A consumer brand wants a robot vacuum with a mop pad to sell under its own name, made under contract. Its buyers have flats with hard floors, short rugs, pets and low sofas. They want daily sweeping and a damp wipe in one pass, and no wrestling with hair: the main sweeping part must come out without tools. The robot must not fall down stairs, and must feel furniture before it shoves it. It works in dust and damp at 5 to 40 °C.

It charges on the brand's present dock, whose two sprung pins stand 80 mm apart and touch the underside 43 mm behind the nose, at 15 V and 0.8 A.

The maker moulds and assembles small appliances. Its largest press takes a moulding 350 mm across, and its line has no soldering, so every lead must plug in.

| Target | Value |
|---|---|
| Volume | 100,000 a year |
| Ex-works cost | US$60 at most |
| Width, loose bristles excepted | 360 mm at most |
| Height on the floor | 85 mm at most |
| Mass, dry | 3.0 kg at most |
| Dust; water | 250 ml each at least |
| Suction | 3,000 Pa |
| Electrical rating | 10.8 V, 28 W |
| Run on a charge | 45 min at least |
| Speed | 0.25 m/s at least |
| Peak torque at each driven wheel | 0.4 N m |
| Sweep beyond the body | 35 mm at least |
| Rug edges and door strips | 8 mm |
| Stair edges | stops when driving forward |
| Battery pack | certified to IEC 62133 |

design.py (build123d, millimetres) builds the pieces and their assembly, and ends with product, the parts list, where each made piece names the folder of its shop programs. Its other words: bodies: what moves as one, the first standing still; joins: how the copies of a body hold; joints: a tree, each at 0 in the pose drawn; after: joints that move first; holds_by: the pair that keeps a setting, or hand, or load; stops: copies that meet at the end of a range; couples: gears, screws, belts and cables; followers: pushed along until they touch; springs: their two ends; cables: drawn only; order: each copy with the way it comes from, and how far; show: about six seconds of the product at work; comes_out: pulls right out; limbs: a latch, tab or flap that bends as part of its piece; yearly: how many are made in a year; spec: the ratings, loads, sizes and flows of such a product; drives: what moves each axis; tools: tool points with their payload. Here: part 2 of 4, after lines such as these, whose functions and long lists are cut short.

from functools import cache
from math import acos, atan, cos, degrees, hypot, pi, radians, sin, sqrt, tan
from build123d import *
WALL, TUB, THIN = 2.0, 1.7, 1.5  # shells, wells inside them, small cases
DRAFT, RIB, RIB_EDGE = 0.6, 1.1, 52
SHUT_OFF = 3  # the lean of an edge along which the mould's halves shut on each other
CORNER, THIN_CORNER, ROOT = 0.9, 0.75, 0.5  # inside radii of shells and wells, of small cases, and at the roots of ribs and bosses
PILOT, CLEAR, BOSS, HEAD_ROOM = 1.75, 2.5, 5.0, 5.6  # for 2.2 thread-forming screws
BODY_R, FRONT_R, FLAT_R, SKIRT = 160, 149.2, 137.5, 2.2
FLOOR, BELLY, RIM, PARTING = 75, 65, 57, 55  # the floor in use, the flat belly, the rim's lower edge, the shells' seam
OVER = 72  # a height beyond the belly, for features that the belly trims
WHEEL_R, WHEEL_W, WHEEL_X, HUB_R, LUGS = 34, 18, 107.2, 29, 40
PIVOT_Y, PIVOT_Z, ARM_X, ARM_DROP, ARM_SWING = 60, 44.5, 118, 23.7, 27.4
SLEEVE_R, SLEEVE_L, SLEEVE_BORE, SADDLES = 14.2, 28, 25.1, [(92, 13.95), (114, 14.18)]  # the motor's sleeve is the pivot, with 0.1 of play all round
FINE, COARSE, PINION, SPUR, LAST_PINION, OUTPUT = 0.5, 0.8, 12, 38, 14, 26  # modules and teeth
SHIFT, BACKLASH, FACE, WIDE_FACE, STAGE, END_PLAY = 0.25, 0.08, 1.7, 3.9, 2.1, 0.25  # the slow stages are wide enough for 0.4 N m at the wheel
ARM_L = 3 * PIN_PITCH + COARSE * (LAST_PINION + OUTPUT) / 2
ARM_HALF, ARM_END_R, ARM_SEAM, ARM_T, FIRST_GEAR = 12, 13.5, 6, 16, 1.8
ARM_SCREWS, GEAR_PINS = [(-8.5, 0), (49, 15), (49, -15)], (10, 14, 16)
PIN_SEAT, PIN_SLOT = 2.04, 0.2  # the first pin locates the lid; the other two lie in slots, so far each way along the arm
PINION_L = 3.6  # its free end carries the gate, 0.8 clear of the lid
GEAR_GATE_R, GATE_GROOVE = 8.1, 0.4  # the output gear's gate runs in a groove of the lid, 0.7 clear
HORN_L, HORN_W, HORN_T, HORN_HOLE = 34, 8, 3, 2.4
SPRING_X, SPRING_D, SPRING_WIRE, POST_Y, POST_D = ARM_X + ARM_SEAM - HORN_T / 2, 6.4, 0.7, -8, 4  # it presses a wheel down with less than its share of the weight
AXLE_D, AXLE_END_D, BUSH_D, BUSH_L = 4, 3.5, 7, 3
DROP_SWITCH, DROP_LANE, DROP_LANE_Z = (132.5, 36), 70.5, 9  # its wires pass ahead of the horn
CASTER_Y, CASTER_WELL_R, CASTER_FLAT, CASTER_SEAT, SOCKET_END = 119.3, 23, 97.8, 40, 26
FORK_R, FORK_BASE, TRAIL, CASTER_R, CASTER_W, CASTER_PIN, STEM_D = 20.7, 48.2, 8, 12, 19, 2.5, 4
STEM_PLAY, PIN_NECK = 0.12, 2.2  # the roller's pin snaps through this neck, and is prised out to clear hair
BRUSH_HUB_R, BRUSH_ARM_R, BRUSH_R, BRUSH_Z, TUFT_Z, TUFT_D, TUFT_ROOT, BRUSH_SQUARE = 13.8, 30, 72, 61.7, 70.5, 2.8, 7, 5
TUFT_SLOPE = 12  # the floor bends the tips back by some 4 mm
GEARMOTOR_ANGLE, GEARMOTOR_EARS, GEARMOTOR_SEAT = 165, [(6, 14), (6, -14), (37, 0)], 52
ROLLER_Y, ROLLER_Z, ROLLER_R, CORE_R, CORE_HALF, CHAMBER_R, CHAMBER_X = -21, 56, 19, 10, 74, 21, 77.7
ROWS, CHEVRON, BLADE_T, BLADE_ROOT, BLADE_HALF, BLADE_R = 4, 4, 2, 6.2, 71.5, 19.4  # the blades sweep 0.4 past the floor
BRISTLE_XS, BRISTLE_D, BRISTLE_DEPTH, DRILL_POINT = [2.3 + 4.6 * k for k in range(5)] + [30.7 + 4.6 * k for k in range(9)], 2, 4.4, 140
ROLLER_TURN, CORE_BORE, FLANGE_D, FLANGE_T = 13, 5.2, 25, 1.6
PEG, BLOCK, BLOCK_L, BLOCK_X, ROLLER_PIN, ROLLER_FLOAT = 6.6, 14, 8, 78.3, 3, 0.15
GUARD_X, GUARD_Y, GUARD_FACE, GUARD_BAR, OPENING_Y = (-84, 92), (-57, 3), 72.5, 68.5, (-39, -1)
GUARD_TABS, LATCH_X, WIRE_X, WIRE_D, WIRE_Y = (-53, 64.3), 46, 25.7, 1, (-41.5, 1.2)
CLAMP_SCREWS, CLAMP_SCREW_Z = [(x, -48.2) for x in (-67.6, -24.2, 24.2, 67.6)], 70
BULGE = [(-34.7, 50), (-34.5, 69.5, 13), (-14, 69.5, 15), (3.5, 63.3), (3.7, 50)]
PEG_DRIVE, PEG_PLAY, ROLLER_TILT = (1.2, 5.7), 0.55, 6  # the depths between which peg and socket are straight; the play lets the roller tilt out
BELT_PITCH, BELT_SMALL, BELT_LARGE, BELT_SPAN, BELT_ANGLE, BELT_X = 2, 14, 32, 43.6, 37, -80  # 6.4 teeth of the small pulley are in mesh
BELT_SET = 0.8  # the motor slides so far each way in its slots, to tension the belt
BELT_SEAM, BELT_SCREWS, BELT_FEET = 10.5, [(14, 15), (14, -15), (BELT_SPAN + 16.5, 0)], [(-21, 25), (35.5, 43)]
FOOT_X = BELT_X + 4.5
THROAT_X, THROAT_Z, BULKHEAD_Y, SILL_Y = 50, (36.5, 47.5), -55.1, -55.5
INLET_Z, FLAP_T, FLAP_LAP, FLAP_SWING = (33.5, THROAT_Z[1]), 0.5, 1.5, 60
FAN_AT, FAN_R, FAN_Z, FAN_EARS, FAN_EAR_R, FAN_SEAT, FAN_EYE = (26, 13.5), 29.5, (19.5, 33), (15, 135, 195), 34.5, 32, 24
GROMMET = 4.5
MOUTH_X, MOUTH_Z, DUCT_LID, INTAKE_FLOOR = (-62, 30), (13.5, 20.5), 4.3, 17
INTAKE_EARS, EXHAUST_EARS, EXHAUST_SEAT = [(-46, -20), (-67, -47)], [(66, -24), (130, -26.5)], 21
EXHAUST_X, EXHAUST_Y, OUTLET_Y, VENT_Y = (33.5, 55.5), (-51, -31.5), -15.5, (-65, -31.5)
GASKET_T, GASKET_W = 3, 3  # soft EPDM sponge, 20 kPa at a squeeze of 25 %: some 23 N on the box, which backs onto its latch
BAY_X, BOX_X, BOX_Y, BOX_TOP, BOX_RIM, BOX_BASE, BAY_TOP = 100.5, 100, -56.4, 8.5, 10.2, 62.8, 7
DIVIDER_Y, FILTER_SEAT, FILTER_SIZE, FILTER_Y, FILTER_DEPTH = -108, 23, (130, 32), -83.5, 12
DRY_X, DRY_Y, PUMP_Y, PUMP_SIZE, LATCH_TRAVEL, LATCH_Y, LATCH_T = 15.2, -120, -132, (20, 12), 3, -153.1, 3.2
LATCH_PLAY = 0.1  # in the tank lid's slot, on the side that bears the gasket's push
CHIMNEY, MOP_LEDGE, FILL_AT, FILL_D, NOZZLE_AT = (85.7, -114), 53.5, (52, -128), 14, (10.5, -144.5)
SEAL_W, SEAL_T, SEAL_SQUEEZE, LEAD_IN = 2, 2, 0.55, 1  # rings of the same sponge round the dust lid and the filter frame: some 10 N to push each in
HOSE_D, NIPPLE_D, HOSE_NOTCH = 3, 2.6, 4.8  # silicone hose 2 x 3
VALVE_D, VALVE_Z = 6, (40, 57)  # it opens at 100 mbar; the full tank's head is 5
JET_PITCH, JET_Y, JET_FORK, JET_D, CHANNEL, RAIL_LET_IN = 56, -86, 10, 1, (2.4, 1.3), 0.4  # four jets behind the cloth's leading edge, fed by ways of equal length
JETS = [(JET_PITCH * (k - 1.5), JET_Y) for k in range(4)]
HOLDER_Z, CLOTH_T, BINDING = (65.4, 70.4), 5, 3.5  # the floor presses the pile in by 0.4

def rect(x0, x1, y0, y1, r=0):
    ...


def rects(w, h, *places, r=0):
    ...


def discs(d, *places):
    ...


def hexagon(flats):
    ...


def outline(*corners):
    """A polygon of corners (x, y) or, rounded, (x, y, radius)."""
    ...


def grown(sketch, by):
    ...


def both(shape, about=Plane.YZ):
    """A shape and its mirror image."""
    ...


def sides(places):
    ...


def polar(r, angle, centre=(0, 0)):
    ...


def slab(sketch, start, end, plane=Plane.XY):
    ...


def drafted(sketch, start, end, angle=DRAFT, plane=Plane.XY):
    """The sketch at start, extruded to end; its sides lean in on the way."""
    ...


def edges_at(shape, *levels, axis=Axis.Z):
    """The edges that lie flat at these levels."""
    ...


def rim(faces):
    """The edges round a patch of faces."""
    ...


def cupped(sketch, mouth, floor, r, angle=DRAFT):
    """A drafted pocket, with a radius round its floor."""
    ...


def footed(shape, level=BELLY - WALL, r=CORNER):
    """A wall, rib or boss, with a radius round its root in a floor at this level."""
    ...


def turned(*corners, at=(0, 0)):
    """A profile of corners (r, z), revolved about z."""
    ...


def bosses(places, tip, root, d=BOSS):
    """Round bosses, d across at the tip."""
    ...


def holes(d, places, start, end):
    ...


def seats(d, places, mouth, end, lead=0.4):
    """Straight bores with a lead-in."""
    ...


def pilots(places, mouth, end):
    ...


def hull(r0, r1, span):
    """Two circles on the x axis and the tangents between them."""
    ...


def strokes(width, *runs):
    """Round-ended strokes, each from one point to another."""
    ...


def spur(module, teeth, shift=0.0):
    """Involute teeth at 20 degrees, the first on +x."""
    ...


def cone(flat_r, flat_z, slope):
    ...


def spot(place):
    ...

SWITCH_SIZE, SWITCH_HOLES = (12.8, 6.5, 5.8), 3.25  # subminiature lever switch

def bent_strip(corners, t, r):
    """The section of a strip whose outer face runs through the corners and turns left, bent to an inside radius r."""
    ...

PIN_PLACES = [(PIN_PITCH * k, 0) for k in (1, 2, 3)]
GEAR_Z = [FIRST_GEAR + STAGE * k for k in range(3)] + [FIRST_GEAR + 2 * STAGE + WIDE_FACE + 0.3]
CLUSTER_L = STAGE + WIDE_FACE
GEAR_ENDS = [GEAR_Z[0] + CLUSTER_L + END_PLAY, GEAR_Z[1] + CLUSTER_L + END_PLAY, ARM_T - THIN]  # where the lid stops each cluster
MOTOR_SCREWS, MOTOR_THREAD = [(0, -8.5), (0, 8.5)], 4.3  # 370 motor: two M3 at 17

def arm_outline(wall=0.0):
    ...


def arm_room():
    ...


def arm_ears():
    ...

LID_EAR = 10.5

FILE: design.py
def make_arm_lid():
    def below_roof(inset):
        return slab(outline((-20, 0), (80, 0), (80, ARM_T - inset), (28, ARM_T - inset), (1, ARM_SEAM + THIN - inset), (-20, ARM_SEAM + THIN - inset)), -30, 30, Plane.XZ)
    with BuildPart() as room:
        add(drafted(arm_room(), ARM_SEAM - 1, ARM_T) & below_roof(THIN))
        fillet(rim(room.faces().filter_by(lambda face: face.normal_at().Z > 0.5)), THIN_CORNER)
    with BuildPart() as lid:
        add(drafted(arm_outline(), ARM_SEAM, ARM_T))
        add(drafted(arm_ears(), ARM_SEAM, LID_EAR))
        add(room.part, mode=Mode.SUBTRACT)
        add([*[bosses([at], z, ARM_T, 4.2) for at, z in zip(PIN_PLACES[:2], GEAR_ENDS)], bosses([(ARM_L, 0)], ARM_T - 4, ARM_T, BUSH_D + 3)])
        add(below_roof(0), mode=Mode.INTERSECT)
        add(slab((discs(2 * (SLEEVE_R - THIN - 0.1)) - discs(2 * (SLEEVE_R - THIN - 1.1))) & rect(-20, 0, -20, 20), ARM_SEAM - 1, ARM_SEAM + 0.5))  # lap
        add(turned((ARM_END_R - 1.2, ARM_T + 0.1), (ARM_END_R + 0.1, ARM_T - 1.2), (ARM_END_R + 0.1, ARM_T + 0.1), at=(ARM_L, 0)) & slab(rect(ARM_L - 6, 80, -20, 20), 0, 20), mode=Mode.SUBTRACT)
        add([holes(4.2, [at], length - 0.8, length + 1.3) for at, length in zip(PIN_PLACES, GEAR_PINS)])
        for (x, y), z, length in zip(PIN_PLACES[1:], GEAR_ENDS[1:], GEAR_PINS[1:]):
            slot = strokes(PIN_SEAT, ((x - PIN_SLOT, y), (x + PIN_SLOT, y)))
            add([slab(slot, z, length + 0.1), drafted(slot, z + 0.3, z, -45)], mode=Mode.SUBTRACT)
        add(seats(PIN_SEAT, PIN_PLACES[:1], GEAR_ENDS[0], GEAR_PINS[0] + 0.1, 0.3), mode=Mode.SUBTRACT)
        add([holes(CLEAR, ARM_SCREWS, 0, ARM_T), seats(BUSH_D - 0.04, [(ARM_L, 0)], ARM_T - 4, ARM_T - 1, 0.3)], mode=Mode.SUBTRACT)
        add(drafted(discs(2 * GEAR_GATE_R + 2.6, (ARM_L, 0)) - discs(2 * GEAR_GATE_R - 2.6, (ARM_L, 0)), ARM_T - THIN, ARM_T - THIN + GATE_GROOVE, 50), mode=Mode.SUBTRACT)
    return lid.part


def make_motor_pinion():
    with BuildPart() as pinion:
        extrude(spur(FINE, PINION, SHIFT), amount=PINION_L)
        add(seats(1.96, [(0, 0)], 0, PINION_L, 0.3), mode=Mode.SUBTRACT)
    return pinion.part


def cluster_gear(face, module, teeth, length):
    with BuildPart() as gear:
        extrude(Rot(0, 0, 180 / SPUR) * spur(FINE, SPUR, -SHIFT), amount=face)
        extrude(spur(module, teeth, SHIFT), amount=length)
        add(seats(2.1, [(0, 0)], 0, length, 0.3), mode=Mode.SUBTRACT)
    return gear.part


def make_cluster_gear():
    return cluster_gear(FACE, FINE, PINION, CLUSTER_L)


def make_last_cluster_gear():
    return cluster_gear(WIDE_FACE, COARSE, LAST_PINION, GEAR_ENDS[2] - END_PLAY - GEAR_Z[2])


def make_output_gear():
    face, web, hub = (z - GEAR_Z[3] for z in (ARM_T - THIN - 0.3, ARM_T - 4.15, BUSH_L - 0.85))
    with BuildPart() as gear:
        extrude(Rot(0, 0, 180 / OUTPUT) * spur(COARSE, OUTPUT, -SHIFT), amount=face)
        add(holes(14, [(0, 0)], web, 10), mode=Mode.SUBTRACT)
        add(bosses([(0, 0)], hub, 0, 8))
        add(seats(AXLE_D - 0.06, [(0, 0)], hub, web), mode=Mode.SUBTRACT)
    return gear.part


AXLE_ENDS, AXLE_STEP, AXLE_FLATS, AXLE_GRIP = (-17, ARM_T - 1.3), -1.5, 3, 8
AXLE_PROFILE = [(0, AXLE_ENDS[0]), (AXLE_END_D / 2 - 0.3, AXLE_ENDS[0]), (AXLE_END_D / 2, AXLE_ENDS[0] + 0.5), (AXLE_END_D / 2, AXLE_STEP), (AXLE_D / 2, AXLE_STEP + 0.45),
                (AXLE_D / 2, AXLE_ENDS[1] - 0.4), (AXLE_D / 2 - 0.3, AXLE_ENDS[1]), (0, AXLE_ENDS[1])]


def make_axle():
    with BuildPart() as axle:  # a hexagon drives the hub and a knurl keeps it on; a second knurl holds the gear
        add(turned(*AXLE_PROFILE))
        add(slab(discs(AXLE_D) - hexagon(AXLE_FLATS), AXLE_ENDS[0], AXLE_ENDS[0] + AXLE_GRIP), mode=Mode.SUBTRACT)
    return axle.part


def hub_blank():
    half = WHEEL_W / 2
    return turned((0, -half - 0.3), (HUB_R - 4, -half - 0.3, 20), (HUB_R - 0.1, -half + 0.2), (HUB_R, -1), (HUB_R + 1.2, -1), (HUB_R + 1.2, 1), (HUB_R, 1), (HUB_R - 0.1, half), (0, half))


def make_wheel_hub():
    floor, end, bottom = WALL - WHEEL_W / 2, ARM_X + AXLE_STEP - WHEEL_X, ARM_X + AXLE_ENDS[0] - WHEEL_X
    with BuildPart() as hub:
        add(hub_blank())
        add(drafted(discs(2 * (HUB_R - WALL)), WHEEL_W / 2, floor), mode=Mode.SUBTRACT)
        add([Rot(0, 0, 60 * k) * drafted(rects(2 * HUB_R - 2, 1.1), WHEEL_W / 2 - 2, floor - 1, -DRAFT) for k in range(3)])
        add(bosses([(0, 0)], end, floor - 1, 8))
        fillet([edge for edge in hub.edges() if (edge @ 0.5).Z < WHEEL_W / 2 - 2.1 and (edge @ 0.5).Z > floor - 0.01 and hypot(*tuple(edge @ 0.5)[:2]) < HUB_R - WALL], THIN_CORNER)
        add([drafted(discs(AXLE_END_D + 0.8), end, end - 4, 5), holes(AXLE_END_D - 0.02, [(0, 0)], bottom + AXLE_GRIP - 0.2, end), slab(hexagon(AXLE_FLATS - 0.03), bottom, end)], mode=Mode.SUBTRACT)
    return hub.part


def make_tyre():
    half, base, rib = WHEEL_W / 2, WHEEL_R - 1.7, 1.5
    lug = outline((base - 0.5, -1.7), (WHEEL_R - 0.03, -1.35), (WHEEL_R - 0.03, 1.35), (base - 0.5, 1.7))
    with BuildPart() as tyre:
        add(turned((HUB_R - 1, -half + 0.2), (base - 0.1, -half + 0.2), (base, -rib), (base + 0.8, -rib), (base + 0.8, rib), (base, rib), (base - 0.1, half), (HUB_R - 1, half)))
        add([Rot(0, 0, 360 / LUGS * (k + shift)) * row for shift, row in ((0, drafted(lug, rib, half)), (0.5, drafted(lug, -rib, 0.2 - half))) for k in range(LUGS)])
        add(hub_blank(), mode=Mode.SUBTRACT)
    return tyre.part


def make_wheel_motor():
    can = 30.8
    with BuildPart() as motor:  # 370 can with its encoder board and plug
        add(turned((1.05, -can), (12.2, -can, 0.8), (12.2, 0, 0.8), (3.22, 0), (3.22, 1.4), (1.05, 1.4)))
        add([slab(discs(15) + rect(-5.5, 5.5, 0, 13) - discs(2.1), -can - 2.7, -can - 1.2), slab(rects(1, 2, (-6, 0), (6, 0)), -can - 1.2, -can), slab(rect(-5, 5, 8.5, 13), -can - 7, -can - 2.7)])
        add(holes(3, MOTOR_SCREWS, -MOTOR_THREAD, 0), mode=Mode.SUBTRACT)
    return motor.part


def make_wheel_rotor():
    with BuildPart() as rotor:  # shaft and encoder magnet
        add(turned((0, -38), (6.5, -38), (6.5, -35), (1, -35), (1, 5.3), (0.8, 5.6), (0, 5.6)))
    return rotor.part


SPRING_Z = PIVOT_Z - HORN_L * cos(radians(ARM_DROP))
SPRING_ENDS = (POST_Y - POST_D / 2 - 0.1 - SPRING_WIRE, PIVOT_Y - HORN_L * sin(radians(ARM_DROP)) - HORN_HOLE / 2 + 0.5 + SPRING_WIRE)  # over the hooks: behind the post, and in the horn's hole
SPRING_FITTED, SPRING_FREE, SPRING_COILS, SPRING_TENSION = SPRING_ENDS[1] - SPRING_ENDS[0], 42, 42, 2  # wound close, with an initial tension in N


def tube(outer, inner, length, chamfer_by=0.0):
    with BuildPart() as piece:
        extrude(discs(outer) - discs(inner), amount=length)
        if chamfer_by:
            chamfer(piece.edges().filter_by(GeomType.CIRCLE), chamfer_by)
    return piece.part


def make_wheel_spring():
    """Hooked round its post and through the horn; the coils are drawn as a tube"""
    r = (SPRING_D - SPRING_WIRE) / 2
    with BuildPart() as hook:
        with BuildLine(Plane.XZ) as path:
            Line((-r, SPRING_D), (-r, SPRING_D / 2))
            CenterArc((0, SPRING_D / 2), r, 180, 180)
        sweep(Pos(-r, 0, SPRING_D) * discs(SPRING_WIRE - 0.02), path.line)
    with BuildPart() as spring:
        add(Pos(0, 0, SPRING_D) * tube(SPRING_D, SPRING_D - 2 * SPRING_WIRE, SPRING_FITTED - 2 * SPRING_D))
        add([hook.part, Location((0, 0, SPRING_FITTED), (0, 180, 0)) * hook.part])
    return spring.part


def make_lever_switch():
    w, h, t = SWITCH_SIZE
    with BuildPart() as switch:
        add([slab(rect(-w / 2, w / 2, -2, h - 1.5), 0, t), slab(rects(0.9, 3, (-5, -3.5), (5, -3.5)), t / 2 - 0.2, t / 2 + 0.2)])
        add(holes(2.1, [(-SWITCH_HOLES, 0), (SWITCH_HOLES, 0)], -1, t + 1), mode=Mode.SUBTRACT)
    return switch.part


LEVER_HINGE, LEVER_SWING = (5.65, SWITCH_SIZE[1] - 1.5), 12


def lever(lift, *tip):
    """It lies flat on the plunger when pressed; past the body its tail is formed to reach the tip."""
    root = (LEVER_HINGE[0] + 0.15, LEVER_HINGE[1] + 0.7)
    with BuildPart() as blade:
        add(slab(bent_strip([(root[0], LEVER_HINGE[1]), root, polar(12, 180 - lift, root), tip], 0.3, 0.2), SWITCH_SIZE[2] / 2 - 1.2, SWITCH_SIZE[2] / 2 + 1.2))
    return blade.part


def make_drop_lever():
    return lever(0, SPRING_X - 0.5 - DROP_SWITCH[0], 7.4)  # pressed by the horn of the dropped wheel


def make_bump_lever():
    return lever(LEVER_SWING, -10, 15.9)  # free; it trips at 1.2, and a hit from the front moves it 2.3


# Caster, about its swivel axis
CASTER_Z, FORK_POCKET, CASTER_PIN_L = FLOOR - CASTER_R, 13.5, 32


def fork_pocket(wall=0.0):
    x, y = CASTER_R - TRAIL + 1.2 + wall, FORK_POCKET + wall
    return drafted(outline((-30, -y), (x, -y, 10 + wall), (x, y, 10 + wall), (-30, y)), FORK_BASE + WALL - wall, FLOOR, -DRAFT)


def pin_keyhole():
    neck, flare = PIN_NECK / 2, CASTER_Z + 1.6
    mouth = outline((-neck, CASTER_Z), (neck, CASTER_Z), (neck, flare), (neck + 1.2, FLOOR), (-neck - 1.2, FLOOR), (-neck, flare))
    return Pos(-TRAIL, 0) * (discs(CASTER_PIN - 0.04, (0, CASTER_Z)) + mouth)


def make_caster_fork():
    def dome(inset):
        return turned((0, FORK_BASE), (FORK_R - inset, FORK_BASE), (FORK_R - inset - 0.3, 71.5 - inset, 13 - inset), (0, 71.5 - inset))
    with BuildPart() as fork:
        add(dome(0.45))
        ribs = drafted(outline((0, -2.5), (30, -3.6), (30, 3.6), (0, 2.5)), FORK_BASE, FLOOR), drafted(outline((0, -6), (30, -13.5), (30, 13.5), (0, 6)), FORK_BASE, FLOOR)
        add([dome(0) & ribs[0], dome(0.22) & ribs[1]])
        add((dome(2.1) & drafted(rect(-5, 30, -30, 30), FORK_BASE, FLOOR)) - fork_pocket(WALL), mode=Mode.SUBTRACT)
        add(fork_pocket(), mode=Mode.SUBTRACT)
        add(both(drafted(rect(-TRAIL - 1.2, -TRAIL + 1.2, CASTER_W / 2 + 0.3, FORK_POCKET + 1), CASTER_Z - CASTER_PIN / 2 - 0.3, FORK_BASE + 1, -DRAFT), Plane.XZ))
        add(bosses([(0, 0)], CASTER_SEAT + 1, FORK_BASE, 8))
        add([seats(STEM_D - 0.06, [(0, 0)], CASTER_SEAT + 1, FORK_BASE + 0.6), slab(pin_keyhole(), -30, 30, Plane.XZ)], mode=Mode.SUBTRACT)
    return fork.part


def make_caster_roller():
    half, bore, end_r = CASTER_W / 2, CASTER_PIN / 2 + 0.1, 8.6
    with BuildPart() as roller:
        with BuildSketch(Plane.XZ):
            with BuildLine():
                ThreePointArc((end_r, -half), (CASTER_R, 0), (end_r, half))
                Polyline((end_r, half), (bore + 0.1, half), (bore, 0), (bore + 0.1, -half), (end_r, -half))
            make_face()
        revolve(axis=Axis.Z)
        add(both(turned((2.9, half + 0.1), (3.1, 1), (end_r - 0.9, 1), (end_r - 0.7, half + 0.1)), Plane.XY), mode=Mode.SUBTRACT)
    return roller.part


CASTER_PIN_PROFILE = [(0, 0), (CASTER_PIN / 2 - 0.25, 0), (CASTER_PIN / 2, 0.4), (CASTER_PIN / 2, CASTER_PIN_L - 0.2), (CASTER_PIN / 2 - 0.15, CASTER_PIN_L), (0, CASTER_PIN_L)]


def make_caster_pin():
    with BuildPart() as pin:  # a knurl at one end keeps it from wandering
        add(turned(*CASTER_PIN_PROFILE))
    return pin.part


CLIP_D, CLIP_T = 3.2, 0.6  # DIN 6799
STEM_END, STEM_GROOVE = SOCKET_END - 2.3, (SOCKET_END - 0.15 - CLIP_T - 0.05, SOCKET_END - 0.15)
STEM_PROFILE = [(0, STEM_END), (STEM_D / 2 - 0.3, STEM_END), (STEM_D / 2, STEM_END + 0.4), (STEM_D / 2, CASTER_SEAT), (3.5, CASTER_SEAT), (3.5, CASTER_SEAT + 1),
                (STEM_D / 2, CASTER_SEAT + 1), (STEM_D / 2, FORK_BASE - 0.4), (STEM_D / 2 - 0.3, FORK_BASE), (0, FORK_BASE)]


def make_caster_stem():
    with BuildPart() as stem:  # knurled in the fork
        add(turned(*STEM_PROFILE))
        add(slab(discs(STEM_D + 1) - discs(CLIP_D), *STEM_GROOVE), mode=Mode.SUBTRACT)
    return stem.part


def make_clip():
    with BuildPart() as clip:
        extrude(discs(7) - discs(CLIP_D) - outline((0.8, -1.35), (4, -2.2), (4, 2.2), (0.8, 1.35)), amount=CLIP_T)
    return clip.part


# Side brushes, about their axes
BRUSH_ARM, BRUSH_SEAT, BRUSH_SCREW_Z = (5.2, 4.8), 66.8, 68.6


def brush_arms():
    return [Rot(0, 0, 120 * k) for k in range(3)]


def make_brush_hub():
    def dome(inset):
        return turned((0, BRUSH_Z), (BRUSH_HUB_R - inset, BRUSH_Z), (BRUSH_HUB_R - inset - 0.2, TUFT_Z + 0.6 - inset, 9 - inset), (0, TUFT_Z + 0.6 - inset))
    w, h = BRUSH_ARM
    arm = slab(rects(w, h, (0, TUFT_Z), r=1.2), 4, BRUSH_ARM_R, Plane.YZ) & slab(outline((3, 60), (40, 60), (40, 80), (16, TUFT_Z + h / 2 + 0.1), (3, TUFT_Z + 0.3)), -9, 9, Plane.XZ)
    web = drafted(rect(5, BRUSH_HUB_R, -w / 2, w / 2), TUFT_Z, BRUSH_Z, -SHUT_OFF) & holes(2 * BRUSH_HUB_R - 0.5, [(0, 0)], BRUSH_Z + 2.5, TUFT_Z)
    with BuildPart() as hub:
        add(dome(0))
        add([place * part for place in brush_arms() for part in (arm, web)])
        add(dome(1.8) - bosses([(0, 0)], BRUSH_Z, FLOOR, 9.5), mode=Mode.SUBTRACT)
        add([drafted(rects(BRUSH_SQUARE + 0.05, BRUSH_SQUARE + 0.05), BRUSH_SEAT, BRUSH_Z - 1, -DRAFT), holes(CLEAR, [(0, 0)], BRUSH_Z, FLOOR),
             drafted(discs(HEAD_ROOM), BRUSH_SCREW_Z, FLOOR, -DRAFT)], mode=Mode.SUBTRACT)
        add([place * tuft_root() for place in brush_arms()], mode=Mode.SUBTRACT)
    return hub.part


def tuft_root():
    return slab(discs(TUFT_D, (0, TUFT_Z)), BRUSH_ARM_R - TUFT_ROOT, BRUSH_ARM_R + 1.5, Plane.YZ)


def tuft(bend=0.0, length=BRUSH_R - BRUSH_ARM_R):
    """Three layers of nylon strands that fan out toward the floor; bend is how far a tyre presses their tips round, in degrees."""
    def at(along, across):
        spread = across * (TUFT_D / 2 - 0.15 + 4.3 * along)
        if not bend:
            return length * along, spread
        r = length / radians(bend)
        return polar(r - spread, bend * along - 90, (0, r))

    def layer(strands):
        steps, points = [k / 6 for k in range(7)] if bend else [0, 1 / 3, 1], []
        for k in range(strands):
            left, right = (2 * (k + part) / strands - 1 for part in (0.1, 0.9))
            points += [at(t, left) for t in steps if t > 0.4 or k == 0] + [at(t, right) for t in steps[::-1] if t > 0.4 or k == strands - 1]
            points += [at(1 / 3, 2 * (k + 1) / strands - 1)] * (k < strands - 1)
        return outline(*points)
    fan = Location((BRUSH_ARM_R + 0.5, 0, TUFT_Z), (0, -TUFT_SLOPE, 0))
    with BuildPart() as bundle:
        add(tuft_root())
        add([fan * slab(layer(strands), z - 0.4, z + 0.4) for strands, z in ((7, -0.8), (8, 0), (7, 0.8))])
    return bundle.part


def make_tuft():
    return tuft()


def make_left_bent_tuft():
    return tuft(62, 28)


def make_right_bent_tuft():
    return tuft(88, 30)


GEARMOTOR_TAGS = [(17, -7), (17, 7)]


def make_brush_gearmotor():
    with BuildPart() as unit:
        add(slab(hull(10, 12.5, 21), -4.5, 6.5))
        add(turned((0, -22.8), (12.2, -22.8, 1), (12.2, -4.5), (0, -4.5), at=(21, 0)))
        add(slab(rects(2, 0.5, *GEARMOTOR_TAGS), -25.3, -22.8))
        add(slab(rects(5.6, 33.6, (GEARMOTOR_EARS[0][0], 0), r=2.7) + rect(21, GEARMOTOR_EARS[2][0] + 2.8, -2.8, 2.8, 2.7), -2, 0))
        add([holes(CLEAR, GEARMOTOR_EARS, -3, 1), holes(8, [(0, 0)], -3.1, 7)], mode=Mode.SUBTRACT)
    return unit.part


def make_brush_output():
    with BuildPart() as output:
        add([holes(7.9, [(0, 0)], -3, BRUSH_Z - GEARMOTOR_SEAT), slab(rects(BRUSH_SQUARE, BRUSH_SQUARE), 0, BRUSH_SEAT - GEARMOTOR_SEAT)])
        add(holes(PILOT, [(0, 0)], BRUSH_SEAT - GEARMOTOR_SEAT - 6, 20), mode=Mode.SUBTRACT)
    return output.part


FELT = (18, 8.2, 1)


def make_felt_washer():
    return tube(*FELT)


# Roller, along x
def roller_rows(offset=0):
    return [Rot(360 / ROWS * k + offset, 0, 0) for k in range(ROWS)]


def chevron(thickness):
    middle = [(-BLADE_HALF, -CHEVRON), (0, CHEVRON + 0.5, 60), (BLADE_HALF, -CHEVRON)]
    return outline(*[(x, y - thickness / 2, *r) for x, y, *r in middle], *[(x, y + thickness / 2, *r) for x, y, *r in middle[::-1]])


def bristle_roots():
    """Along and across the row, and how far each tuft leans."""
    arch = lambda x: 1 - 2 * (x / BRISTLE_XS[-1]) ** 2
    return [(side * x, 3 * arch(x) - 0.8, 28 * arch(x) - 5) for side in (-1, 1) for x in BRISTLE_XS]


def tuft_floor(y):
    return sqrt(CORE_R ** 2 - y ** 2) - BRISTLE_DEPTH


def tuft_holes(d, top):
    point = d / 2 / tan(radians(DRILL_POINT / 2))
    return [turned((0, tuft_floor(y)), (d / 2, tuft_floor(y) + point), (d / 2, top), (0, top), at=(x, y)) for x, y, _ in bristle_roots()]


END_KEY = (2 * CORE_BORE + 2.2, 2, 5)  # across, wide, long


def core_bores():
    """Each with two keyways for its end."""
    across, wide, long = END_KEY
    return both(drafted(discs(2 * CORE_BORE), CORE_HALF, 1, plane=Plane.YZ) + drafted(rects(wide + 0.15, across + 0.2), CORE_HALF, CORE_HALF - long - 0.4, plane=Plane.YZ))


def blade_slot():
    return drafted(chevron(BLADE_T), BLADE_ROOT, CORE_R + 1, -DRAFT)


def core_blank():
    with BuildPart() as core:
        add(slab(discs(2 * CORE_R), -CORE_HALF, CORE_HALF, Plane.YZ))
        add(core_bores() + [place * blade_slot() for place in roller_rows()], mode=Mode.SUBTRACT)
    return core.part


def make_roller_core():
    with BuildPart() as core:
        add(core_blank())
        tufts = tuft_holes(BRISTLE_D, CORE_R + 1)
        add([place * hole for place in roller_rows(180 / ROWS) for hole in tufts], mode=Mode.SUBTRACT)
    return core.part


def make_roller_blade():
    """Moulded into its slot in the core, to which it bonds."""
    with BuildPart() as blade:
        add([blade_slot() & slab(discs(2 * CORE_R), -CORE_HALF, CORE_HALF, Plane.YZ), drafted(chevron(BLADE_T - 0.1), BLADE_ROOT + 1, BLADE_R + 1, 1.2)])
        add(slab(discs(2 * BLADE_R), -CORE_HALF, CORE_HALF, Plane.YZ), mode=Mode.INTERSECT)
        add(slab(rects(3, 20, (-WIRE_X, 0), (WIRE_X, 0)), CORE_R + 0.6, BLADE_R + 1), mode=Mode.SUBTRACT)
    return blade.part


def make_bristle_row():
    with BuildPart() as row:
        roots = tuft_holes(BRISTLE_D + 0.08, CORE_R + 0.9)
        tufts = []
        for x, y, lean in bristle_roots():
            start, tip = Vector(x, y, CORE_R + 0.4), Vector(x, *polar(ROLLER_R - 0.5, 90 - lean))
            tufts.append(Solid.make_cone(0.8, 2.8, (tip - start).length, Plane(start, x_dir=(1, 0, 0), z_dir=tip - start)))
        add(roots + tufts)
    return row.part


def roller_end():
    """Flange and keyed plug; z = 0 is the core's end."""
    r, (across, wide, long) = FLANGE_D / 2, END_KEY
    plug = turned((0, FLANGE_T), (r, FLANGE_T, 0.6), (r, -1.3), (r - 1.3, -1.3), (r - 1.3, 0), (CORE_BORE - 0.04, 0), (CORE_BORE - 0.12, -7.5), (CORE_BORE - 0.5, -8),
                  (CORE_BORE - 1.2, -8), (CORE_BORE - 1.3, 0), (0, 0))
    return plug + both(drafted(rect(CORE_BORE - 1, across / 2, -wide / 2, wide / 2), 0, -long))


def make_drive_end():
    mouth = -BELT_X - CORE_HALF
    crown = mouth + PEG_DRIVE[1]
    with BuildPart() as end:
        add(roller_end())
        add([drafted(rects(PEG, PEG, r=0.6), crown, FLANGE_T, -DRAFT), drafted(rects(PEG, PEG, r=0.6), crown, crown + 1.2, 20)])
        add(drafted(discs(3.4), 0, crown - 1.5, 2), mode=Mode.SUBTRACT)
    return end.part


def make_idle_end():
    with BuildPart() as end:
        add(roller_end())
        add([holes(6, [(0, 0)], 0, BLOCK_X - CORE_HALF - ROLLER_FLOAT), bosses([(0, 0)], -5.2, 0, 5.4)])
        add(seats(ROLLER_PIN - 0.02, [(0, 0)], BLOCK_X - CORE_HALF - ROLLER_FLOAT, -4), mode=Mode.SUBTRACT)
    return end.part


BLOCK_BUSH, PIN_HEAD = (6, ROLLER_PIN + 0.08, 6), (4.6, 1)
ROLLER_PIN_L = BLOCK_X + BLOCK_BUSH[2] + ROLLER_FLOAT - CORE_HALF + 4
ROLLER_PIN_PROFILE = [(0, 0), (ROLLER_PIN / 2 - 0.25, 0), (ROLLER_PIN / 2, 0.4), (ROLLER_PIN / 2, ROLLER_PIN_L), (PIN_HEAD[0] / 2, ROLLER_PIN_L), (PIN_HEAD[0] / 2, ROLLER_PIN_L + PIN_HEAD[1]), (0, ROLLER_PIN_L + PIN_HEAD[1])]


def make_roller_pin():
    with BuildPart() as pin:  # knurled in the roller's end; its head keeps the bearing block on
        add(turned(*ROLLER_PIN_PROFILE))
    return pin.part


def make_bearing_block():
    with BuildPart() as block:
        add(drafted(rects(BLOCK, BLOCK, r=1.5), 0, BLOCK_L))
        add(drafted(rects(BLOCK - 2.6, BLOCK - 2.6, r=0.5) - discs(8.6), BLOCK_L, 1.5), mode=Mode.SUBTRACT)
        add([seats(BLOCK_BUSH[0] - 0.04, [(0, 0)], 0, BLOCK_BUSH[2]), holes(PIN_HEAD[0] + 0.5, [(0, 0)], 0, BLOCK_L)], mode=Mode.SUBTRACT)
    return block.part


# Belt drive. Its origin is the roller's axis on the case's inner face
BELT_PLACE = Location(Plane((BELT_X, ROLLER_Y, ROLLER_Z), x_dir=(0, 1, 0), z_dir=(-1, 0, 0)))
BELT_LINE = Rot(0, 0, BELT_ANGLE)
BELT_CASE_R, BELT_Z, BELT_W, STUB_D = (13.1, 15.3), 5.3, 4, 5
BEARING_D, BEARING_BORE, BEARING_W = 18, 12, 4  # 6701
BELT_WEBS = [[(28, 24), (-4, 8)], [(45, 30), (24, 14)]]  # where the web of each foot joins the case
ROLLER_MOTOR_L, ROLLER_MOTOR_SCREWS = 47, [(0, -8), (0, 8)]  # 395 motor: two M2.5 at 16


def pulley_r(teeth):
    return BELT_PITCH * teeth / (2 * pi) - 0.25


def belt_case_outline(wall=0.0):
    shape = hull(BELT_CASE_R[0] - wall, BELT_CASE_R[1] - wall, BELT_SPAN)
    return BELT_LINE * (shape if wall else shape + discs(5.6, *BELT_SCREWS))


def make_belt_case():
    along = lambda places: [spot(BELT_LINE * Pos(*at)) for at in places]
    with BuildPart() as case:
        add(drafted(belt_case_outline(), 0, BELT_SEAM))
        for (y, z), root in zip(BELT_FEET, BELT_WEBS):
            x, seat = y - ROLLER_Y, ROLLER_Z - z
            add(slab(outline((x - 4, seat), (x + 4, seat), (x + 4, seat + WALL), (x - 4, seat + WALL)) + outline((x - 4, seat + 1), (x + 4, seat + 1), *root), 0, THIN))
            add(drafted(rect(x - 4, x + 4, seat + 0.05, seat + WALL), 0, BELT_X - FOOT_X - 3))
            add(slab(rect(x - CLEAR / 2, x + CLEAR / 2, -20, BELT_X - FOOT_X + CLEAR / 2 + 0.2, 1.2), -seat - 3, -seat + 1, Plane.XZ), mode=Mode.SUBTRACT)
        add(cupped(belt_case_outline(1.35 - (BELT_SEAM - THIN) * tan(radians(DRAFT))), BELT_SEAM, THIN, THIN_CORNER), mode=Mode.SUBTRACT)
        add(bosses([(0, 0)], BEARING_W, 0, BEARING_D + 2.6))
        add([drafted(discs(BEARING_D + 0.04), 0, BEARING_W, -DRAFT), seats(BEARING_D, [(0, 0)], BEARING_W, BEARING_W - 1, 0.5)], mode=Mode.SUBTRACT)
        slots = [strokes(d, ((BELT_SPAN - BELT_SET, y), (BELT_SPAN + BELT_SET, y))) for d, y in ((10.2, 0), *[(2.7, y) for _, y in ROLLER_MOTOR_SCREWS])]
        add([*[BELT_LINE * slab(slot, -1, 2) for slot in slots], pilots(along(BELT_SCREWS), BELT_SEAM, THIN)], mode=Mode.SUBTRACT)
    return case.part


def make_bearing_outer_ring():
    return tube(BEARING_D, (BEARING_D + BEARING_BORE) / 2 + 0.04, BEARING_W, 0.2)


def make_bearing_inner_ring():
    return tube((BEARING_D + BEARING_BORE) / 2, BEARING_BORE, BEARING_W, 0.2)


def make_belt_lid():
    with BuildPart() as lid:
        extrude(belt_case_outline(), amount=THIN)
        add(slab((belt_case_outline(1.35) - belt_case_outline(2.35)) & BELT_LINE * rect(16, 70, -20, 20), -1, 0))
        add([seats(STUB_D + 0.2, [(0, 0)], 0, THIN, 0.3), BELT_LINE * holes(CLEAR, BELT_SCREWS, -2, 2)], mode=Mode.SUBTRACT)
    return lid.part


def toothed(teeth):
    """Grooves for a 2GT belt: 0.77 deep, round at the root and open at the mouth."""
    r = pulley_r(teeth)
    groove = discs(1.2, (r - 0.17, 0)) + outline((r - 0.35, -0.55), (r + 0.1, -0.75), (r + 0.1, 0.75), (r - 0.35, 0.55))
    return discs(2 * r) - [Rot(0, 0, 360 * k / teeth) * groove for k in range(teeth)]


PULLEY_Z, PULLEY_FLANGE = (BEARING_W + 0.4, BELT_SEAM - 0.3), 0.85  # one pulley's flange lies inboard, the other's outboard


def make_roller_pulley():
    low, top = PULLEY_Z
    with BuildPart() as pulley:
        add([drafted(discs(BEARING_BORE + 0.06), BEARING_W, 0.2), holes(BEARING_BORE + 1.6, [(0, 0)], BEARING_W, low)])
        add([holes(2 * pulley_r(BELT_LARGE) + 2.6, [(0, 0)], top - PULLEY_FLANGE, top), slab(toothed(BELT_LARGE), low, top)])
        add([drafted(discs(15.5) - discs(BEARING_BORE), top, low + THIN), holes(BEARING_BORE + 1, [(0, 0)], top - 1, top)], mode=Mode.SUBTRACT)
        add(holes(STUB_D, [(0, 0)], top - 1, BELT_SEAM + THIN))
        socket = rects(PEG + PEG_PLAY, PEG + PEG_PLAY, r=0.5)
        add([drafted(socket, PEG_DRIVE[0], PEG_DRIVE[1] + 1.9), drafted(socket, PEG_DRIVE[0], 0, -11)], mode=Mode.SUBTRACT)
    return pulley.part


def make_motor_pulley():
    low, top = PULLEY_Z
    with BuildPart() as pulley:
        add([slab(toothed(BELT_SMALL), low, top), holes(2 * pulley_r(BELT_SMALL) + 2.6, [(0, 0)], low, low + PULLEY_FLANGE)])
        add(seats(2.26, [(0, 0)], low, top, 0.3), mode=Mode.SUBTRACT)
    return pulley.part


def make_belt():
    large, small = pulley_r(BELT_LARGE), pulley_r(BELT_SMALL)
    with BuildPart() as belt:  # without its teeth
        extrude(hull(large + 0.8, small + 0.8, BELT_SPAN) - hull(large, small, BELT_SPAN), amount=BELT_W)
    return belt.part


def make_roller_motor():
    can = ROLLER_MOTOR_L
    with BuildPart() as motor:  # 395 can
        add(turned((1.2, -can - 2.5), (5, -can - 2.5), (5, -can), (13.85, -can, 1), (13.85, 0, 1), (5, 0), (5, 2.5), (1.2, 2.5)))
        add(slab(rects(0.5, 2.8, (-11, 0), (11, 0)), -can - 5, -can))
        add(holes(2.5, ROLLER_MOTOR_SCREWS, -3.5, 0), mode=Mode.SUBTRACT)
    return motor.part


def make_roller_rotor():
    with BuildPart() as rotor:
        add(turned((0, -ROLLER_MOTOR_L - 2), (1.15, -ROLLER_MOTOR_L - 2), (1.15, BELT_SEAM - 0.8), (0.9, BELT_SEAM - 0.5), (0, BELT_SEAM - 0.5)))
    return rotor.part


# Guard
CHEEKS, LATCH_W = ((GUARD_X[0], -CHAMBER_X + 0.2), (CHAMBER_X + 0.3, GUARD_X[1])), 20
BARB_Z = BELLY - WALL - 0.3

SCRAPER_X, CLAMP_X, CLAMP_FRONT = (CHEEKS[0][1] + 0.2, CHEEKS[1][0] - 0.2), (CHEEKS[0][1] + 0.15, CHEEKS[1][0] - 0.15), -39.6
SCRAPER = [(-45.3, GUARD_BAR), (-38.6, GUARD_BAR), (-33.8, FLOOR - 0.5), (-34.6, FLOOR), (-39.2, GUARD_BAR + 1),
           (-44.1, GUARD_BAR + 1), (-44.1, GUARD_BAR + 1.9), (-45.3, GUARD_BAR + 1.9)]  # the clamp grips its bead


def latch_rooms():
    return drafted(rects(LATCH_W, 16, (-LATCH_X, -52), (LATCH_X, -52)), OVER, 50, SHUT_OFF)


def latch_windows():
    return drafted(rects(29, 12, (-LATCH_X, -56), (LATCH_X, -56), r=1.5), BELLY - 1, FLOOR, -DRAFT)


def bulge_room():
    return slab(grown(outline(*BULGE), 1.8), GUARD_X[0] - 3, -CHAMBER_X + 3, Plane.YZ) & drafted(rect(GUARD_X[0] - 1.5, -CHAMBER_X + 1.3, -50, 20), BELLY - 3, FLOOR, SHUT_OFF)


def make_guard():
    rear, front = GUARD_Y
    cheek = lambda inset: outline((front - inset, BELLY - inset), (front - inset - 0.04, GUARD_BAR - inset * 0.7), (-6.5 - inset * 0.3, GUARD_FACE - inset), (-47 + inset * 0.3, GUARD_FACE - inset),
                                  (rear + inset + 0.04, GUARD_BAR + 0.3 - inset * 0.7), (rear + inset, BELLY - inset))
    latch = outline((-45.5, 67), (-45.5, GUARD_BAR - 1.8), (-46.5, GUARD_BAR - 1.8, THIN_CORNER), (-46.7, 55, 3), (-54.9, 55, 3), (-55, 59.7), (-56.2, BARB_Z), (-55.1, BARB_Z), (-55.2, 70), (-53.8, 70), (-53.6, 56.2, 1.8), (-47.9, 56.2, 1.8), (-47.75, 67))
    with BuildPart() as rooms:
        add([slab(cheek(1.4), x0, x1, Plane.YZ) & drafted(rect(x0 + 1.4, x1 - 1.4, rear - 1, front + 1), BELLY - 1, FLOOR) for x0, x1 in CHEEKS])
        fillet([edge for edge in rooms.edges().filter_by(lambda edge: abs((edge % 0.5).X) < 0.1) if edge.center().Z > BELLY - 1], THIN_CORNER)
    with BuildPart() as guard:
        add([slab(cheek(0), x0 - 1, x1 + 1, Plane.YZ) & drafted(rect(x0, x1, rear - 1, front + 1), BELLY, FLOOR) for x0, x1 in CHEEKS])
        add([drafted(rect(GUARD_X[0] + 2, GUARD_X[1] - 2, y0, y1), BELLY, GUARD_BAR) for y0, y1 in ((OPENING_Y[1], front - 0.1), (rear + 0.1, OPENING_Y[0]))])
        add(rooms.part, mode=Mode.SUBTRACT)
        add([slab(rect(-CHAMBER_X + 1.5, CHAMBER_X - 1.5, rear + THIN, OPENING_Y[0] - 1.2), BELLY - 1, GUARD_BAR - 1.8), bulge_room()], mode=Mode.SUBTRACT)
        add([latch_windows(), drafted(rects(2 * CHAMBER_X, 4, (0, -49.7)), OVER, BELLY) & latch_rooms()], mode=Mode.SUBTRACT)
        add(slab(latch, -CHAMBER_X, CHAMBER_X, Plane.YZ) & latch_rooms())
        add([bosses(CLAMP_SCREWS, BELLY - 2.6, GUARD_BAR - 1), holes(3.4, sides([(WIRE_X, WIRE_Y[0])]), BELLY, GUARD_BAR - 1)])
        add(slab(rects(11, 5.2, *[(x, front + 1.6) for x in GUARD_TABS]), BELLY, BELLY + THIN))
        add(slab(rects(3.4, 3, *sides([(WIRE_X, WIRE_Y[1])])), GUARD_BAR - 1, GUARD_BAR + 0.5))  # pads round the wires' front ends
        add(drafted(rects(WALL, BLOCK - 4, (BLOCK_X + 5, ROLLER_Y)), ROLLER_Z + BLOCK / 2 + 0.05, GUARD_FACE - 1, -DRAFT))  # keeps the bearing block in
        add(slab(rects(3.6, 22, (-80.7, -22.3), (87.6, -22.3), r=0.8), GUARD_FACE - 0.3, FLOOR), mode=Mode.SUBTRACT)
        add([slab(rects(WIRE_D + 0.1, WIRE_Y[1] - WIRE_Y[0] + WIRE_D + 0.1, *sides([(WIRE_X, sum(WIRE_Y) / 2)])), GUARD_BAR - 2.2, FLOOR),
             holes(WIRE_D + 0.08, sides([(WIRE_X, y) for y in WIRE_Y]), BELLY - 1, GUARD_BAR), holes(PILOT, CLAMP_SCREWS, BELLY - 3, FLOOR)], mode=Mode.SUBTRACT)
    return guard.part


def make_scraper():
    with BuildPart() as scraper:
        add(slab(outline(*SCRAPER), *SCRAPER_X, Plane.YZ))
    return scraper.part


def make_scraper_clamp():
    rear, top = GUARD_Y[0] + 0.1, GUARD_FACE - 0.5
    section = outline((CLAMP_FRONT, GUARD_BAR + 0.88), (CLAMP_FRONT, top - 1), (-41.5, top), (-47.5, top), (rear, GUARD_BAR + 1.2), (rear, GUARD_BAR), (-45.45, GUARD_BAR),
                      (-45.45, GUARD_BAR + 1.9), (-44, GUARD_BAR + 1.9), (-44, GUARD_BAR + 0.88))
    mark = outline((-2.8, -41.9), (2.8, -41.9), (0, -45.6))
    with BuildPart() as clamp:
        add(slab(section, -BODY_R, BODY_R, Plane.YZ) & drafted(rect(*CLAMP_X, -70, 0), GUARD_BAR, FLOOR))
        add([latch_windows(), holes(4.8, CLAMP_SCREWS, CLAMP_SCREW_Z, FLOOR), holes(CLEAR, CLAMP_SCREWS, BELLY, FLOOR)], mode=Mode.SUBTRACT)
        add(both(Pos(LATCH_X, 0) * slab(mark, top - 0.2, FLOOR)), mode=Mode.SUBTRACT)
    return clamp.part


WIRE_Z, WIRE_BEND, WIRE_LEG = GUARD_BAR - WIRE_D / 2, 1.5, 2.9


def make_guard_wire():
    with BuildPart() as wire:
        with BuildLine(Plane.YZ) as path:
            FilletPolyline((WIRE_Y[0], -WIRE_LEG), (WIRE_Y[0], 0), (WIRE_Y[1], 0), (WIRE_Y[1], -WIRE_LEG), radius=WIRE_BEND)
        sweep(Pos(0, WIRE_Y[0], -WIRE_LEG) * discs(WIRE_D), path.line)
    return wire.part


# Fan and ducts
def make_fan():
    top, base = FAN_Z
    x0, x1 = (x - FAN_AT[0] for x in EXHAUST_X)
    mouth = OUTLET_Y - FAN_AT[1]
    scroll = lambda wall, end: discs(2 * (FAN_R - wall)) + rect(x0 + wall, x1 - wall - 0.05, end, 0)
    ears = [polar(FAN_EAR_R, angle) for angle in FAN_EARS]
    with BuildPart() as fan:
        add([slab(scroll(0, mouth), top, base), slab(rect(x0 + 1.85, x1 - 1.85, mouth - 3, mouth), top + 1.65, base - 1.65), turned((0, base), (12, base), (12, base + 14, 1), (0, base + 14))])
        add([Rot(0, 0, angle) * slab(rect(FAN_R - 4, FAN_EAR_R + 4.2, -4.2, 4.2, 4), FAN_SEAT - GROMMET * 2 / 3, FAN_SEAT - GROMMET / 3) for angle in FAN_EARS])
        add([slab(discs(2 * (FAN_R - THIN)), top + THIN, base - THIN), slab(rect(x0 + 2.5, x1 - 2.5, mouth - 4, 0), top + 2.4, base - 2.4),
             holes(FAN_EYE, [(0, 0)], top - 1, top + 2), holes(3.1, [(0, 0)], top, base + 12), holes(4.6, ears, top, base)], mode=Mode.SUBTRACT)
    return fan.part


def make_impeller():
    top, base = FAN_Z[0] + THIN + 0.6, FAN_Z[1] - THIN - 0.6
    vane = outline((11, 0), (17.5, 5.5, 20), (20.5, 13.5), (19.7, 13.7), (16.8, 6, 19), (10.5, 0.6))
    with BuildPart() as impeller:
        add(turned((0, top + 3), (3, top + 4), (6, base - 1.2), (25, base - 1.2), (25, base), (1.5, base), (1.5, FAN_Z[1] + 11.9), (0, FAN_Z[1] + 11.9)))
        add([Rot(0, 0, 40 * k) * slab(vane, top, base - 1) for k in range(9)])
    return impeller.part


def make_fan_grommet():
    third = GROMMET / 3
    with BuildPart() as grommet:
        add(turned((1.2, 0), (2.9, 0), (2.9, third), (2.3, third), (2.3, 2 * third), (3.5, 2 * third), (3.5, GROMMET), (1.2, GROMMET)))
    return grommet.part


FAN_SEAL = (FAN_EYE + 8, FAN_EYE, 1.5)


def make_fan_seal():
    return tube(*FAN_SEAL)


MOUTH_Y = BULKHEAD_Y + 0.6


def intake_outline(wall):
    x0, x1 = MOUTH_X
    way = outline((x0, -70), (x1, -70), (x1, -32, 10), (FAN_AT[0] + 16, -4, 10), (FAN_AT[0] + 16, 29, 15), (16, 29, 15), (x0, -44, 6))
    return grown(way, wall) & rect(-100, 100, MOUTH_Y - 2 * (not wall), 60)


def sump(wall):
    """The duct is deeper at its mouth."""
    return slab(outline((-70, 10), (-70, MOUTH_Z[1] + wall), (-36 + wall / 5, MOUTH_Z[1] + wall), (-27 + wall / 5, INTAKE_FLOOR + wall), (50, INTAKE_FLOOR + wall), (50, 10)), -100, 100, Plane.YZ)


def intake_room():
    with BuildPart() as room:
        add(drafted(intake_outline(0), MOUTH_Z[1], 0, -DRAFT) & (sump(0) + slab(rect(-100, 100, -70, 50), 0, 11)))
        fillet([edge for edge in rim(room.faces().filter_by(lambda face: face.normal_at().Z > 0.5)) if edge.center().Y > MOUTH_Y], THIN_CORNER)
    return room.part


def make_intake_duct():
    seam = INTAKE_FLOOR + THIN
    with BuildPart() as duct:
        add([drafted(intake_outline(THIN), seam, DUCT_LID + THIN), drafted(intake_outline(THIN), seam, 25) & sump(THIN)])
        add([slab(Pos(*at) * Rot(0, 0, turn) * rect(-3, 9, -3, 3, 2.9), INTAKE_FLOOR, seam) for at, turn in zip(INTAKE_EARS, (-47, 0))])
        add([intake_room(), holes(FAN_EYE, [FAN_AT], 10, 25), holes(CLEAR, INTAKE_EARS, 10, 25)], mode=Mode.SUBTRACT)
    return duct.part


def make_intake_lid():
    with BuildPart() as lid:
        add(slab(intake_outline(THIN - 0.15), DUCT_LID, DUCT_LID + THIN))
        add(slab((grown(intake_outline(0), 0.05) - grown(intake_outline(0), -1)) & rect(-100, 100, MOUTH_Y + 1, 60), DUCT_LID + THIN, DUCT_LID + THIN + 1))
        add(drafted(rect(MOUTH_X[0], MOUTH_X[1], MOUTH_Y, MOUTH_Y + THIN), DUCT_LID + THIN, MOUTH_Z[0]))
        fillet([edge for edge in edges_at(lid, DUCT_LID + THIN) if abs(edge.center().Y - MOUTH_Y - THIN) < 0.01], THIN_CORNER)
    return lid.part


def exhaust_outline(wall):
    (x0, x1), (y0, y1) = (EXHAUST_X[0] + THIN, EXHAUST_X[1] - THIN), (EXHAUST_Y[0] + THIN, EXHAUST_Y[1] - THIN)
    way = outline((x0, 0), (x1, 0), (x1, -22, 8), (x1 + 11, y1, 8), (170, y1), (170, VENT_Y[0] + THIN), (138, VENT_Y[0] + THIN, 20), (108, y0, 20), (x0 + 20.5, y0, 22), (x0, -29, 22))
    reach = 2 * (not wall)
    return grown(way, wall) & rect(0, 200, -80, OUTLET_Y + reach) & discs(2 * (BODY_R - 3.5 + reach))


def make_exhaust_duct():
    top, base = FAN_Z
    with BuildPart() as room:
        add(drafted(exhaust_outline(0), base - THIN, top, -DRAFT))
        fillet([edge for edge in edges_at(room, base - THIN) if edge.center().Y < OUTLET_Y + 1.5 and edge.center().X < BODY_R - 12], THIN_CORNER)
    with BuildPart() as duct:
        add(drafted(exhaust_outline(THIN), base, top + THIN))
        add(room.part, mode=Mode.SUBTRACT)
    return duct.part


def make_exhaust_lid():
    top = FAN_Z[0]
    with BuildPart() as lid:
        add(slab(exhaust_outline(THIN - 0.15), top, top + THIN))
        add([slab(Pos(*at) * Rot(0, 0, turn) * rect(-3, 9, -3, 3, 2.9), top, top + THIN) for at, turn in zip(EXHAUST_EARS, (-135, -90))])
        add(slab((exhaust_outline(0) - grown(exhaust_outline(0), -1)) & rect(0, 134, -70, OUTLET_Y - 4), top + THIN, top + THIN + 1))
        add(holes(CLEAR, EXHAUST_EARS, 10, 25), mode=Mode.SUBTRACT)
    return lid.part


def air_windows(grow=0.0):
    return rect(-THROAT_X - grow, THROAT_X + grow, INLET_Z[0] - grow, INLET_Z[1] + grow, 2 + grow) + rect(MOUTH_X[0] - grow, MOUTH_X[1] + grow, MOUTH_Z[0] - grow, MOUTH_Z[1] + grow, 1 + grow)


def make_box_gasket():
    """A narrow ring round each window; two webs make them one piece."""
    with BuildPart() as gasket:
        extrude(air_windows(GASKET_W) + rects(GASKET_W, INLET_Z[0] - MOUTH_Z[1], *sides([(MOUTH_X[1] - 6, (INLET_Z[0] + MOUTH_Z[1]) / 2)])) - air_windows(), amount=GASKET_T)
    return gasket.part


# Dust and water box
def box_outline():
    return rect(-BOX_X, BOX_X, -BODY_R - 20, BOX_Y, 3) & discs(2 * (BODY_R - 0.5))


def dust_outline(wall):
    return rect(wall - BOX_X, BOX_X - wall, DIVIDER_Y + wall - THIN, BOX_Y - wall, max(5.5 - wall, 0.6))


def dry_outline(grow=0.0):
    return rect(-DRY_X - grow, DRY_X + grow, -BODY_R - 10, DRY_Y + grow, 1 + grow)


def chimneys(grow=0.0):
    return rects(5.5 + 2 * grow, 8 + 2 * grow, *sides([CHIMNEY]), r=1 + grow)


def tank_outline():
    with BuildSketch() as tank:
        add((grown(box_outline(), -1.8) & rect(-BODY_R, BODY_R, -BODY_R, DIVIDER_Y - 1.4)) - dry_outline(1.3) - chimneys(1.3) - Pos(0, 5) * chimneys(1.3))
        fillet(tank.vertices().filter_by(lambda corner: corner.Y > DIVIDER_Y - 1.5 or hypot(corner.X, corner.Y) > BODY_R - 2.4), 2 * CORNER)
    return tank.sketch


def latch_notch():
    return drafted(rect(-10, 10, -BODY_R - 3, -BODY_R + 4), 30 + LATCH_TRAVEL, 0, -DRAFT)


LATCH_SPRING = dict(outer=5, wire=0.4, start=32, length=20, free=28, coils=12)
BOX_FLOOR, HOSE_Z = BOX_BASE - WALL, BOX_RIM + HOSE_NOTCH / 2


def lead_in(wall, z, by):
    """The chamfer that takes a foam ring in."""
    return drafted(dust_outline(wall - by), z, z + LEAD_IN + 0.3, degrees(atan(by / LEAD_IN)))


def water_ways(width):
    fork_y, (inlet_x, _) = JET_Y - JET_FORK, NOZZLE_AT
    branches = [run for x in (-JET_PITCH, JET_PITCH) for run in (((x, fork_y), (x, JET_Y)), ((x - JET_PITCH / 2, JET_Y), (x + JET_PITCH / 2, JET_Y)))]
    return strokes(width, (NOZZLE_AT, (0, fork_y - 2 * inlet_x)), ((0, fork_y - 2 * inlet_x), (0, fork_y)), ((-JET_PITCH, fork_y), (JET_PITCH, fork_y)), *branches)


def make_water_rail():
    """Welded under the box, it leads the water forward and shares it among the jets."""
    (wide, deep), seam = CHANNEL, BOX_BASE - RAIL_LET_IN
    with BuildPart() as rail:
        add([drafted(water_ways(wide + 2 * THIN), seam, seam + deep + THIN), bosses(JETS, HOLDER_Z[1] - 0.6, seam + deep, 3.4)])
        add([slab(water_ways(wide), seam, seam + deep), holes(JET_D, JETS, seam, FLOOR), drafted(discs(1.6, *JETS), HOLDER_Z[1], seam + deep + WALL, 1)], mode=Mode.SUBTRACT)
    return rail.part


def make_drip_valve():
    top, end = VALVE_Z
    with BuildPart() as valve:  # pushed onto the box's nipple
        add(turned((0, top), (NIPPLE_D / 2, top), (NIPPLE_D / 2, top + 4), (VALVE_D / 2, top + 4, 1), (VALVE_D / 2, end, 1), (0, end)))
        add(seats(NIPPLE_D - 0.03, [(0, 0)], end, BOX_FLOOR - 7, 0.3), mode=Mode.SUBTRACT)
    return valve.part


FLAP = (-THROAT_X - FLAP_LAP, THROAT_X + FLAP_LAP, INLET_Z[0] - 6, INLET_Z[1] + FLAP_LAP)


def make_inlet_flap():
    """Glued along its upper edge; the suction swings it in, and it shuts when the fan stops."""
    with BuildPart() as flap:
        extrude(rect(*FLAP, 1.5), amount=FLAP_T)
    return flap.part


def make_box():
    down = lambda sketch, depth=OVER: drafted(sketch, BOX_RIM, depth)
    spring_at, seat = (0, LATCH_Y - 1), LATCH_SPRING["start"] + LATCH_SPRING["length"]
    with BuildPart() as rooms:
        add([down(tank_outline()), down(rect(-DRY_X, DRY_X, -BODY_R, DRY_Y) & grown(box_outline(), -1.8))])
        fillet(rooms.solids().sort_by(SortBy.VOLUME)[0].edges().filter_by(lambda edge: abs((edge % 0.5).Z) > 0.9), 1.2 * CORNER)
        add(cone(BODY_R - 10.7, BOX_FLOOR, 0.58), mode=Mode.INTERSECT)
        fillet(rim(rooms.faces().filter_by(lambda face: face.normal_at().Z > 0.5)), CORNER)
        add(drafted(rects(8, 1.2, *sides([(DRY_X + 1, LATCH_Y + 1)])) & dry_outline(0.3), BOX_RIM, OVER, -DRAFT), mode=Mode.SUBTRACT)
        add([down(dust_outline(THIN), FILTER_SEAT), cupped(dust_outline(THIN + 1), BOX_RIM, BOX_FLOOR, CORNER), down(chimneys(), MOP_LEDGE)])
    with BuildPart() as box:
        add(down(box_outline()) & cone(BODY_R - 10, BOX_BASE, 0.58))
        add(rooms.part, mode=Mode.SUBTRACT)
        add([lead_in(THIN, BOX_RIM, 0.65), lead_in(THIN + 1, FILTER_SEAT, 0.4), slab(water_ways(CHANNEL[0] + 2 * THIN + 0.2), BOX_BASE - RAIL_LET_IN, OVER)], mode=Mode.SUBTRACT)
        w, d = PUMP_SIZE
        collar = footed(drafted(rects(w + 2.6, d + 2.6, (0, PUMP_Y), r=2), BOX_FLOOR, BOX_FLOOR - 8), BOX_FLOOR, ROOT)
        add(collar - drafted(rects(w + 0.2, d + 0.2, (0, PUMP_Y), r=1), BOX_FLOOR, 0, -DRAFT))
        add([bosses([spring_at], seat, BOX_FLOOR - 2, 5.6), bosses([spring_at], seat - 4, seat, 3.6), bosses([NOZZLE_AT], BOX_FLOOR - 7, BOX_FLOOR, NIPPLE_D)])
        add([latch_notch(), slab(air_windows(), -BOX_Y - 1, -BOX_Y + 4, Plane.XZ), holes(1.2, [NOZZLE_AT], 40, OVER),
             slab(rects(3, 6.4, *sides([(CHIMNEY[0] - 1, CHIMNEY[1])])), MOP_LEDGE - 1, OVER), slab(rects(5, HOSE_NOTCH, (DRY_X + 0.6, PUMP_Y)), 0, BOX_RIM + HOSE_NOTCH)], mode=Mode.SUBTRACT)
    return box.part


def make_hose_seal():
    """A plug round the suction hose, squeezed by its notch and by the lid. x points to the lid."""
    half = HOSE_NOTCH / 2 + 0.2
    with BuildPart() as seal:
        add([slab(rects(2 * half, 2 * half), -1.6, 0), slab(rect(-half - 1, half, -half - 1, half + 1), 0, 1)])
        add(holes(HOSE_D, [(0, 0)], -2, 2), mode=Mode.SUBTRACT)
    return seal.part


PAD_SIZE, PAD_FACE = (14, 6), BOX_TOP - 1


def make_tank_lid():
    with BuildPart() as lid:
        add(slab(box_outline() & rect(-BODY_R, BODY_R, -BODY_R, DIVIDER_Y), BOX_TOP, BOX_RIM))
        lip = grown(tank_outline(), -0.1) - grown(box_outline(), -3)
        add(slab((lip & rect(-BODY_R, BODY_R, -BODY_R, DIVIDER_Y - 14)) - dry_outline(1.6 + 2 * CORNER), BOX_RIM, BOX_RIM + 1.2))
        add(holes(FILL_D + 3, [FILL_AT], BOX_RIM, BOX_RIM + 1.3))
        add([holes(FILL_D, [FILL_AT], 0, 20), slab(rects(PAD_SIZE[0] + 0.2, PAD_SIZE[1] + 0.2, (0, PUMP_Y)), 0, 20), slab(rect(-5.3, 5.3, LATCH_Y - 4.3, LATCH_Y + LATCH_PLAY), 0, 20)], mode=Mode.SUBTRACT)
    return lid.part


def make_fill_plug():
    r, end = FILL_D / 2, BOX_RIM + 1.3
    with BuildPart() as plug:
        add(turned((0, BOX_TOP - 1.1), (r + 3, BOX_TOP - 1.1), (r + 3, BOX_TOP), (r + 0.3, BOX_TOP), (r + 0.3, end + 0.5), (r - 0.6, end + 1.7), (r - 1.6, end + 1.7), (r - 1.6, BOX_TOP + 0.3), (0, BOX_TOP + 0.3)))
        add(slab(rect(r + 1, r + 11, -4, 4, 2), BOX_TOP - 1.1, BOX_TOP))
        add(holes(1, [(0, 0)], 0, 20), mode=Mode.SUBTRACT)  # lets air in as water is drawn
    return plug.part


LID_SEAL, FRAME_SEAL = (wall - SEAL_SQUEEZE + SEAL_W for wall in (THIN, THIN + 1.15))  # how far inside the box's outline each ring sits


def seal_ring(inside):
    with BuildPart() as ring:
        extrude(dust_outline(inside - SEAL_W) - dust_outline(inside), amount=SEAL_T)
    return ring.part


def make_lid_seal():
    return seal_ring(LID_SEAL)


def make_frame_seal():
    return seal_ring(FRAME_SEAL)
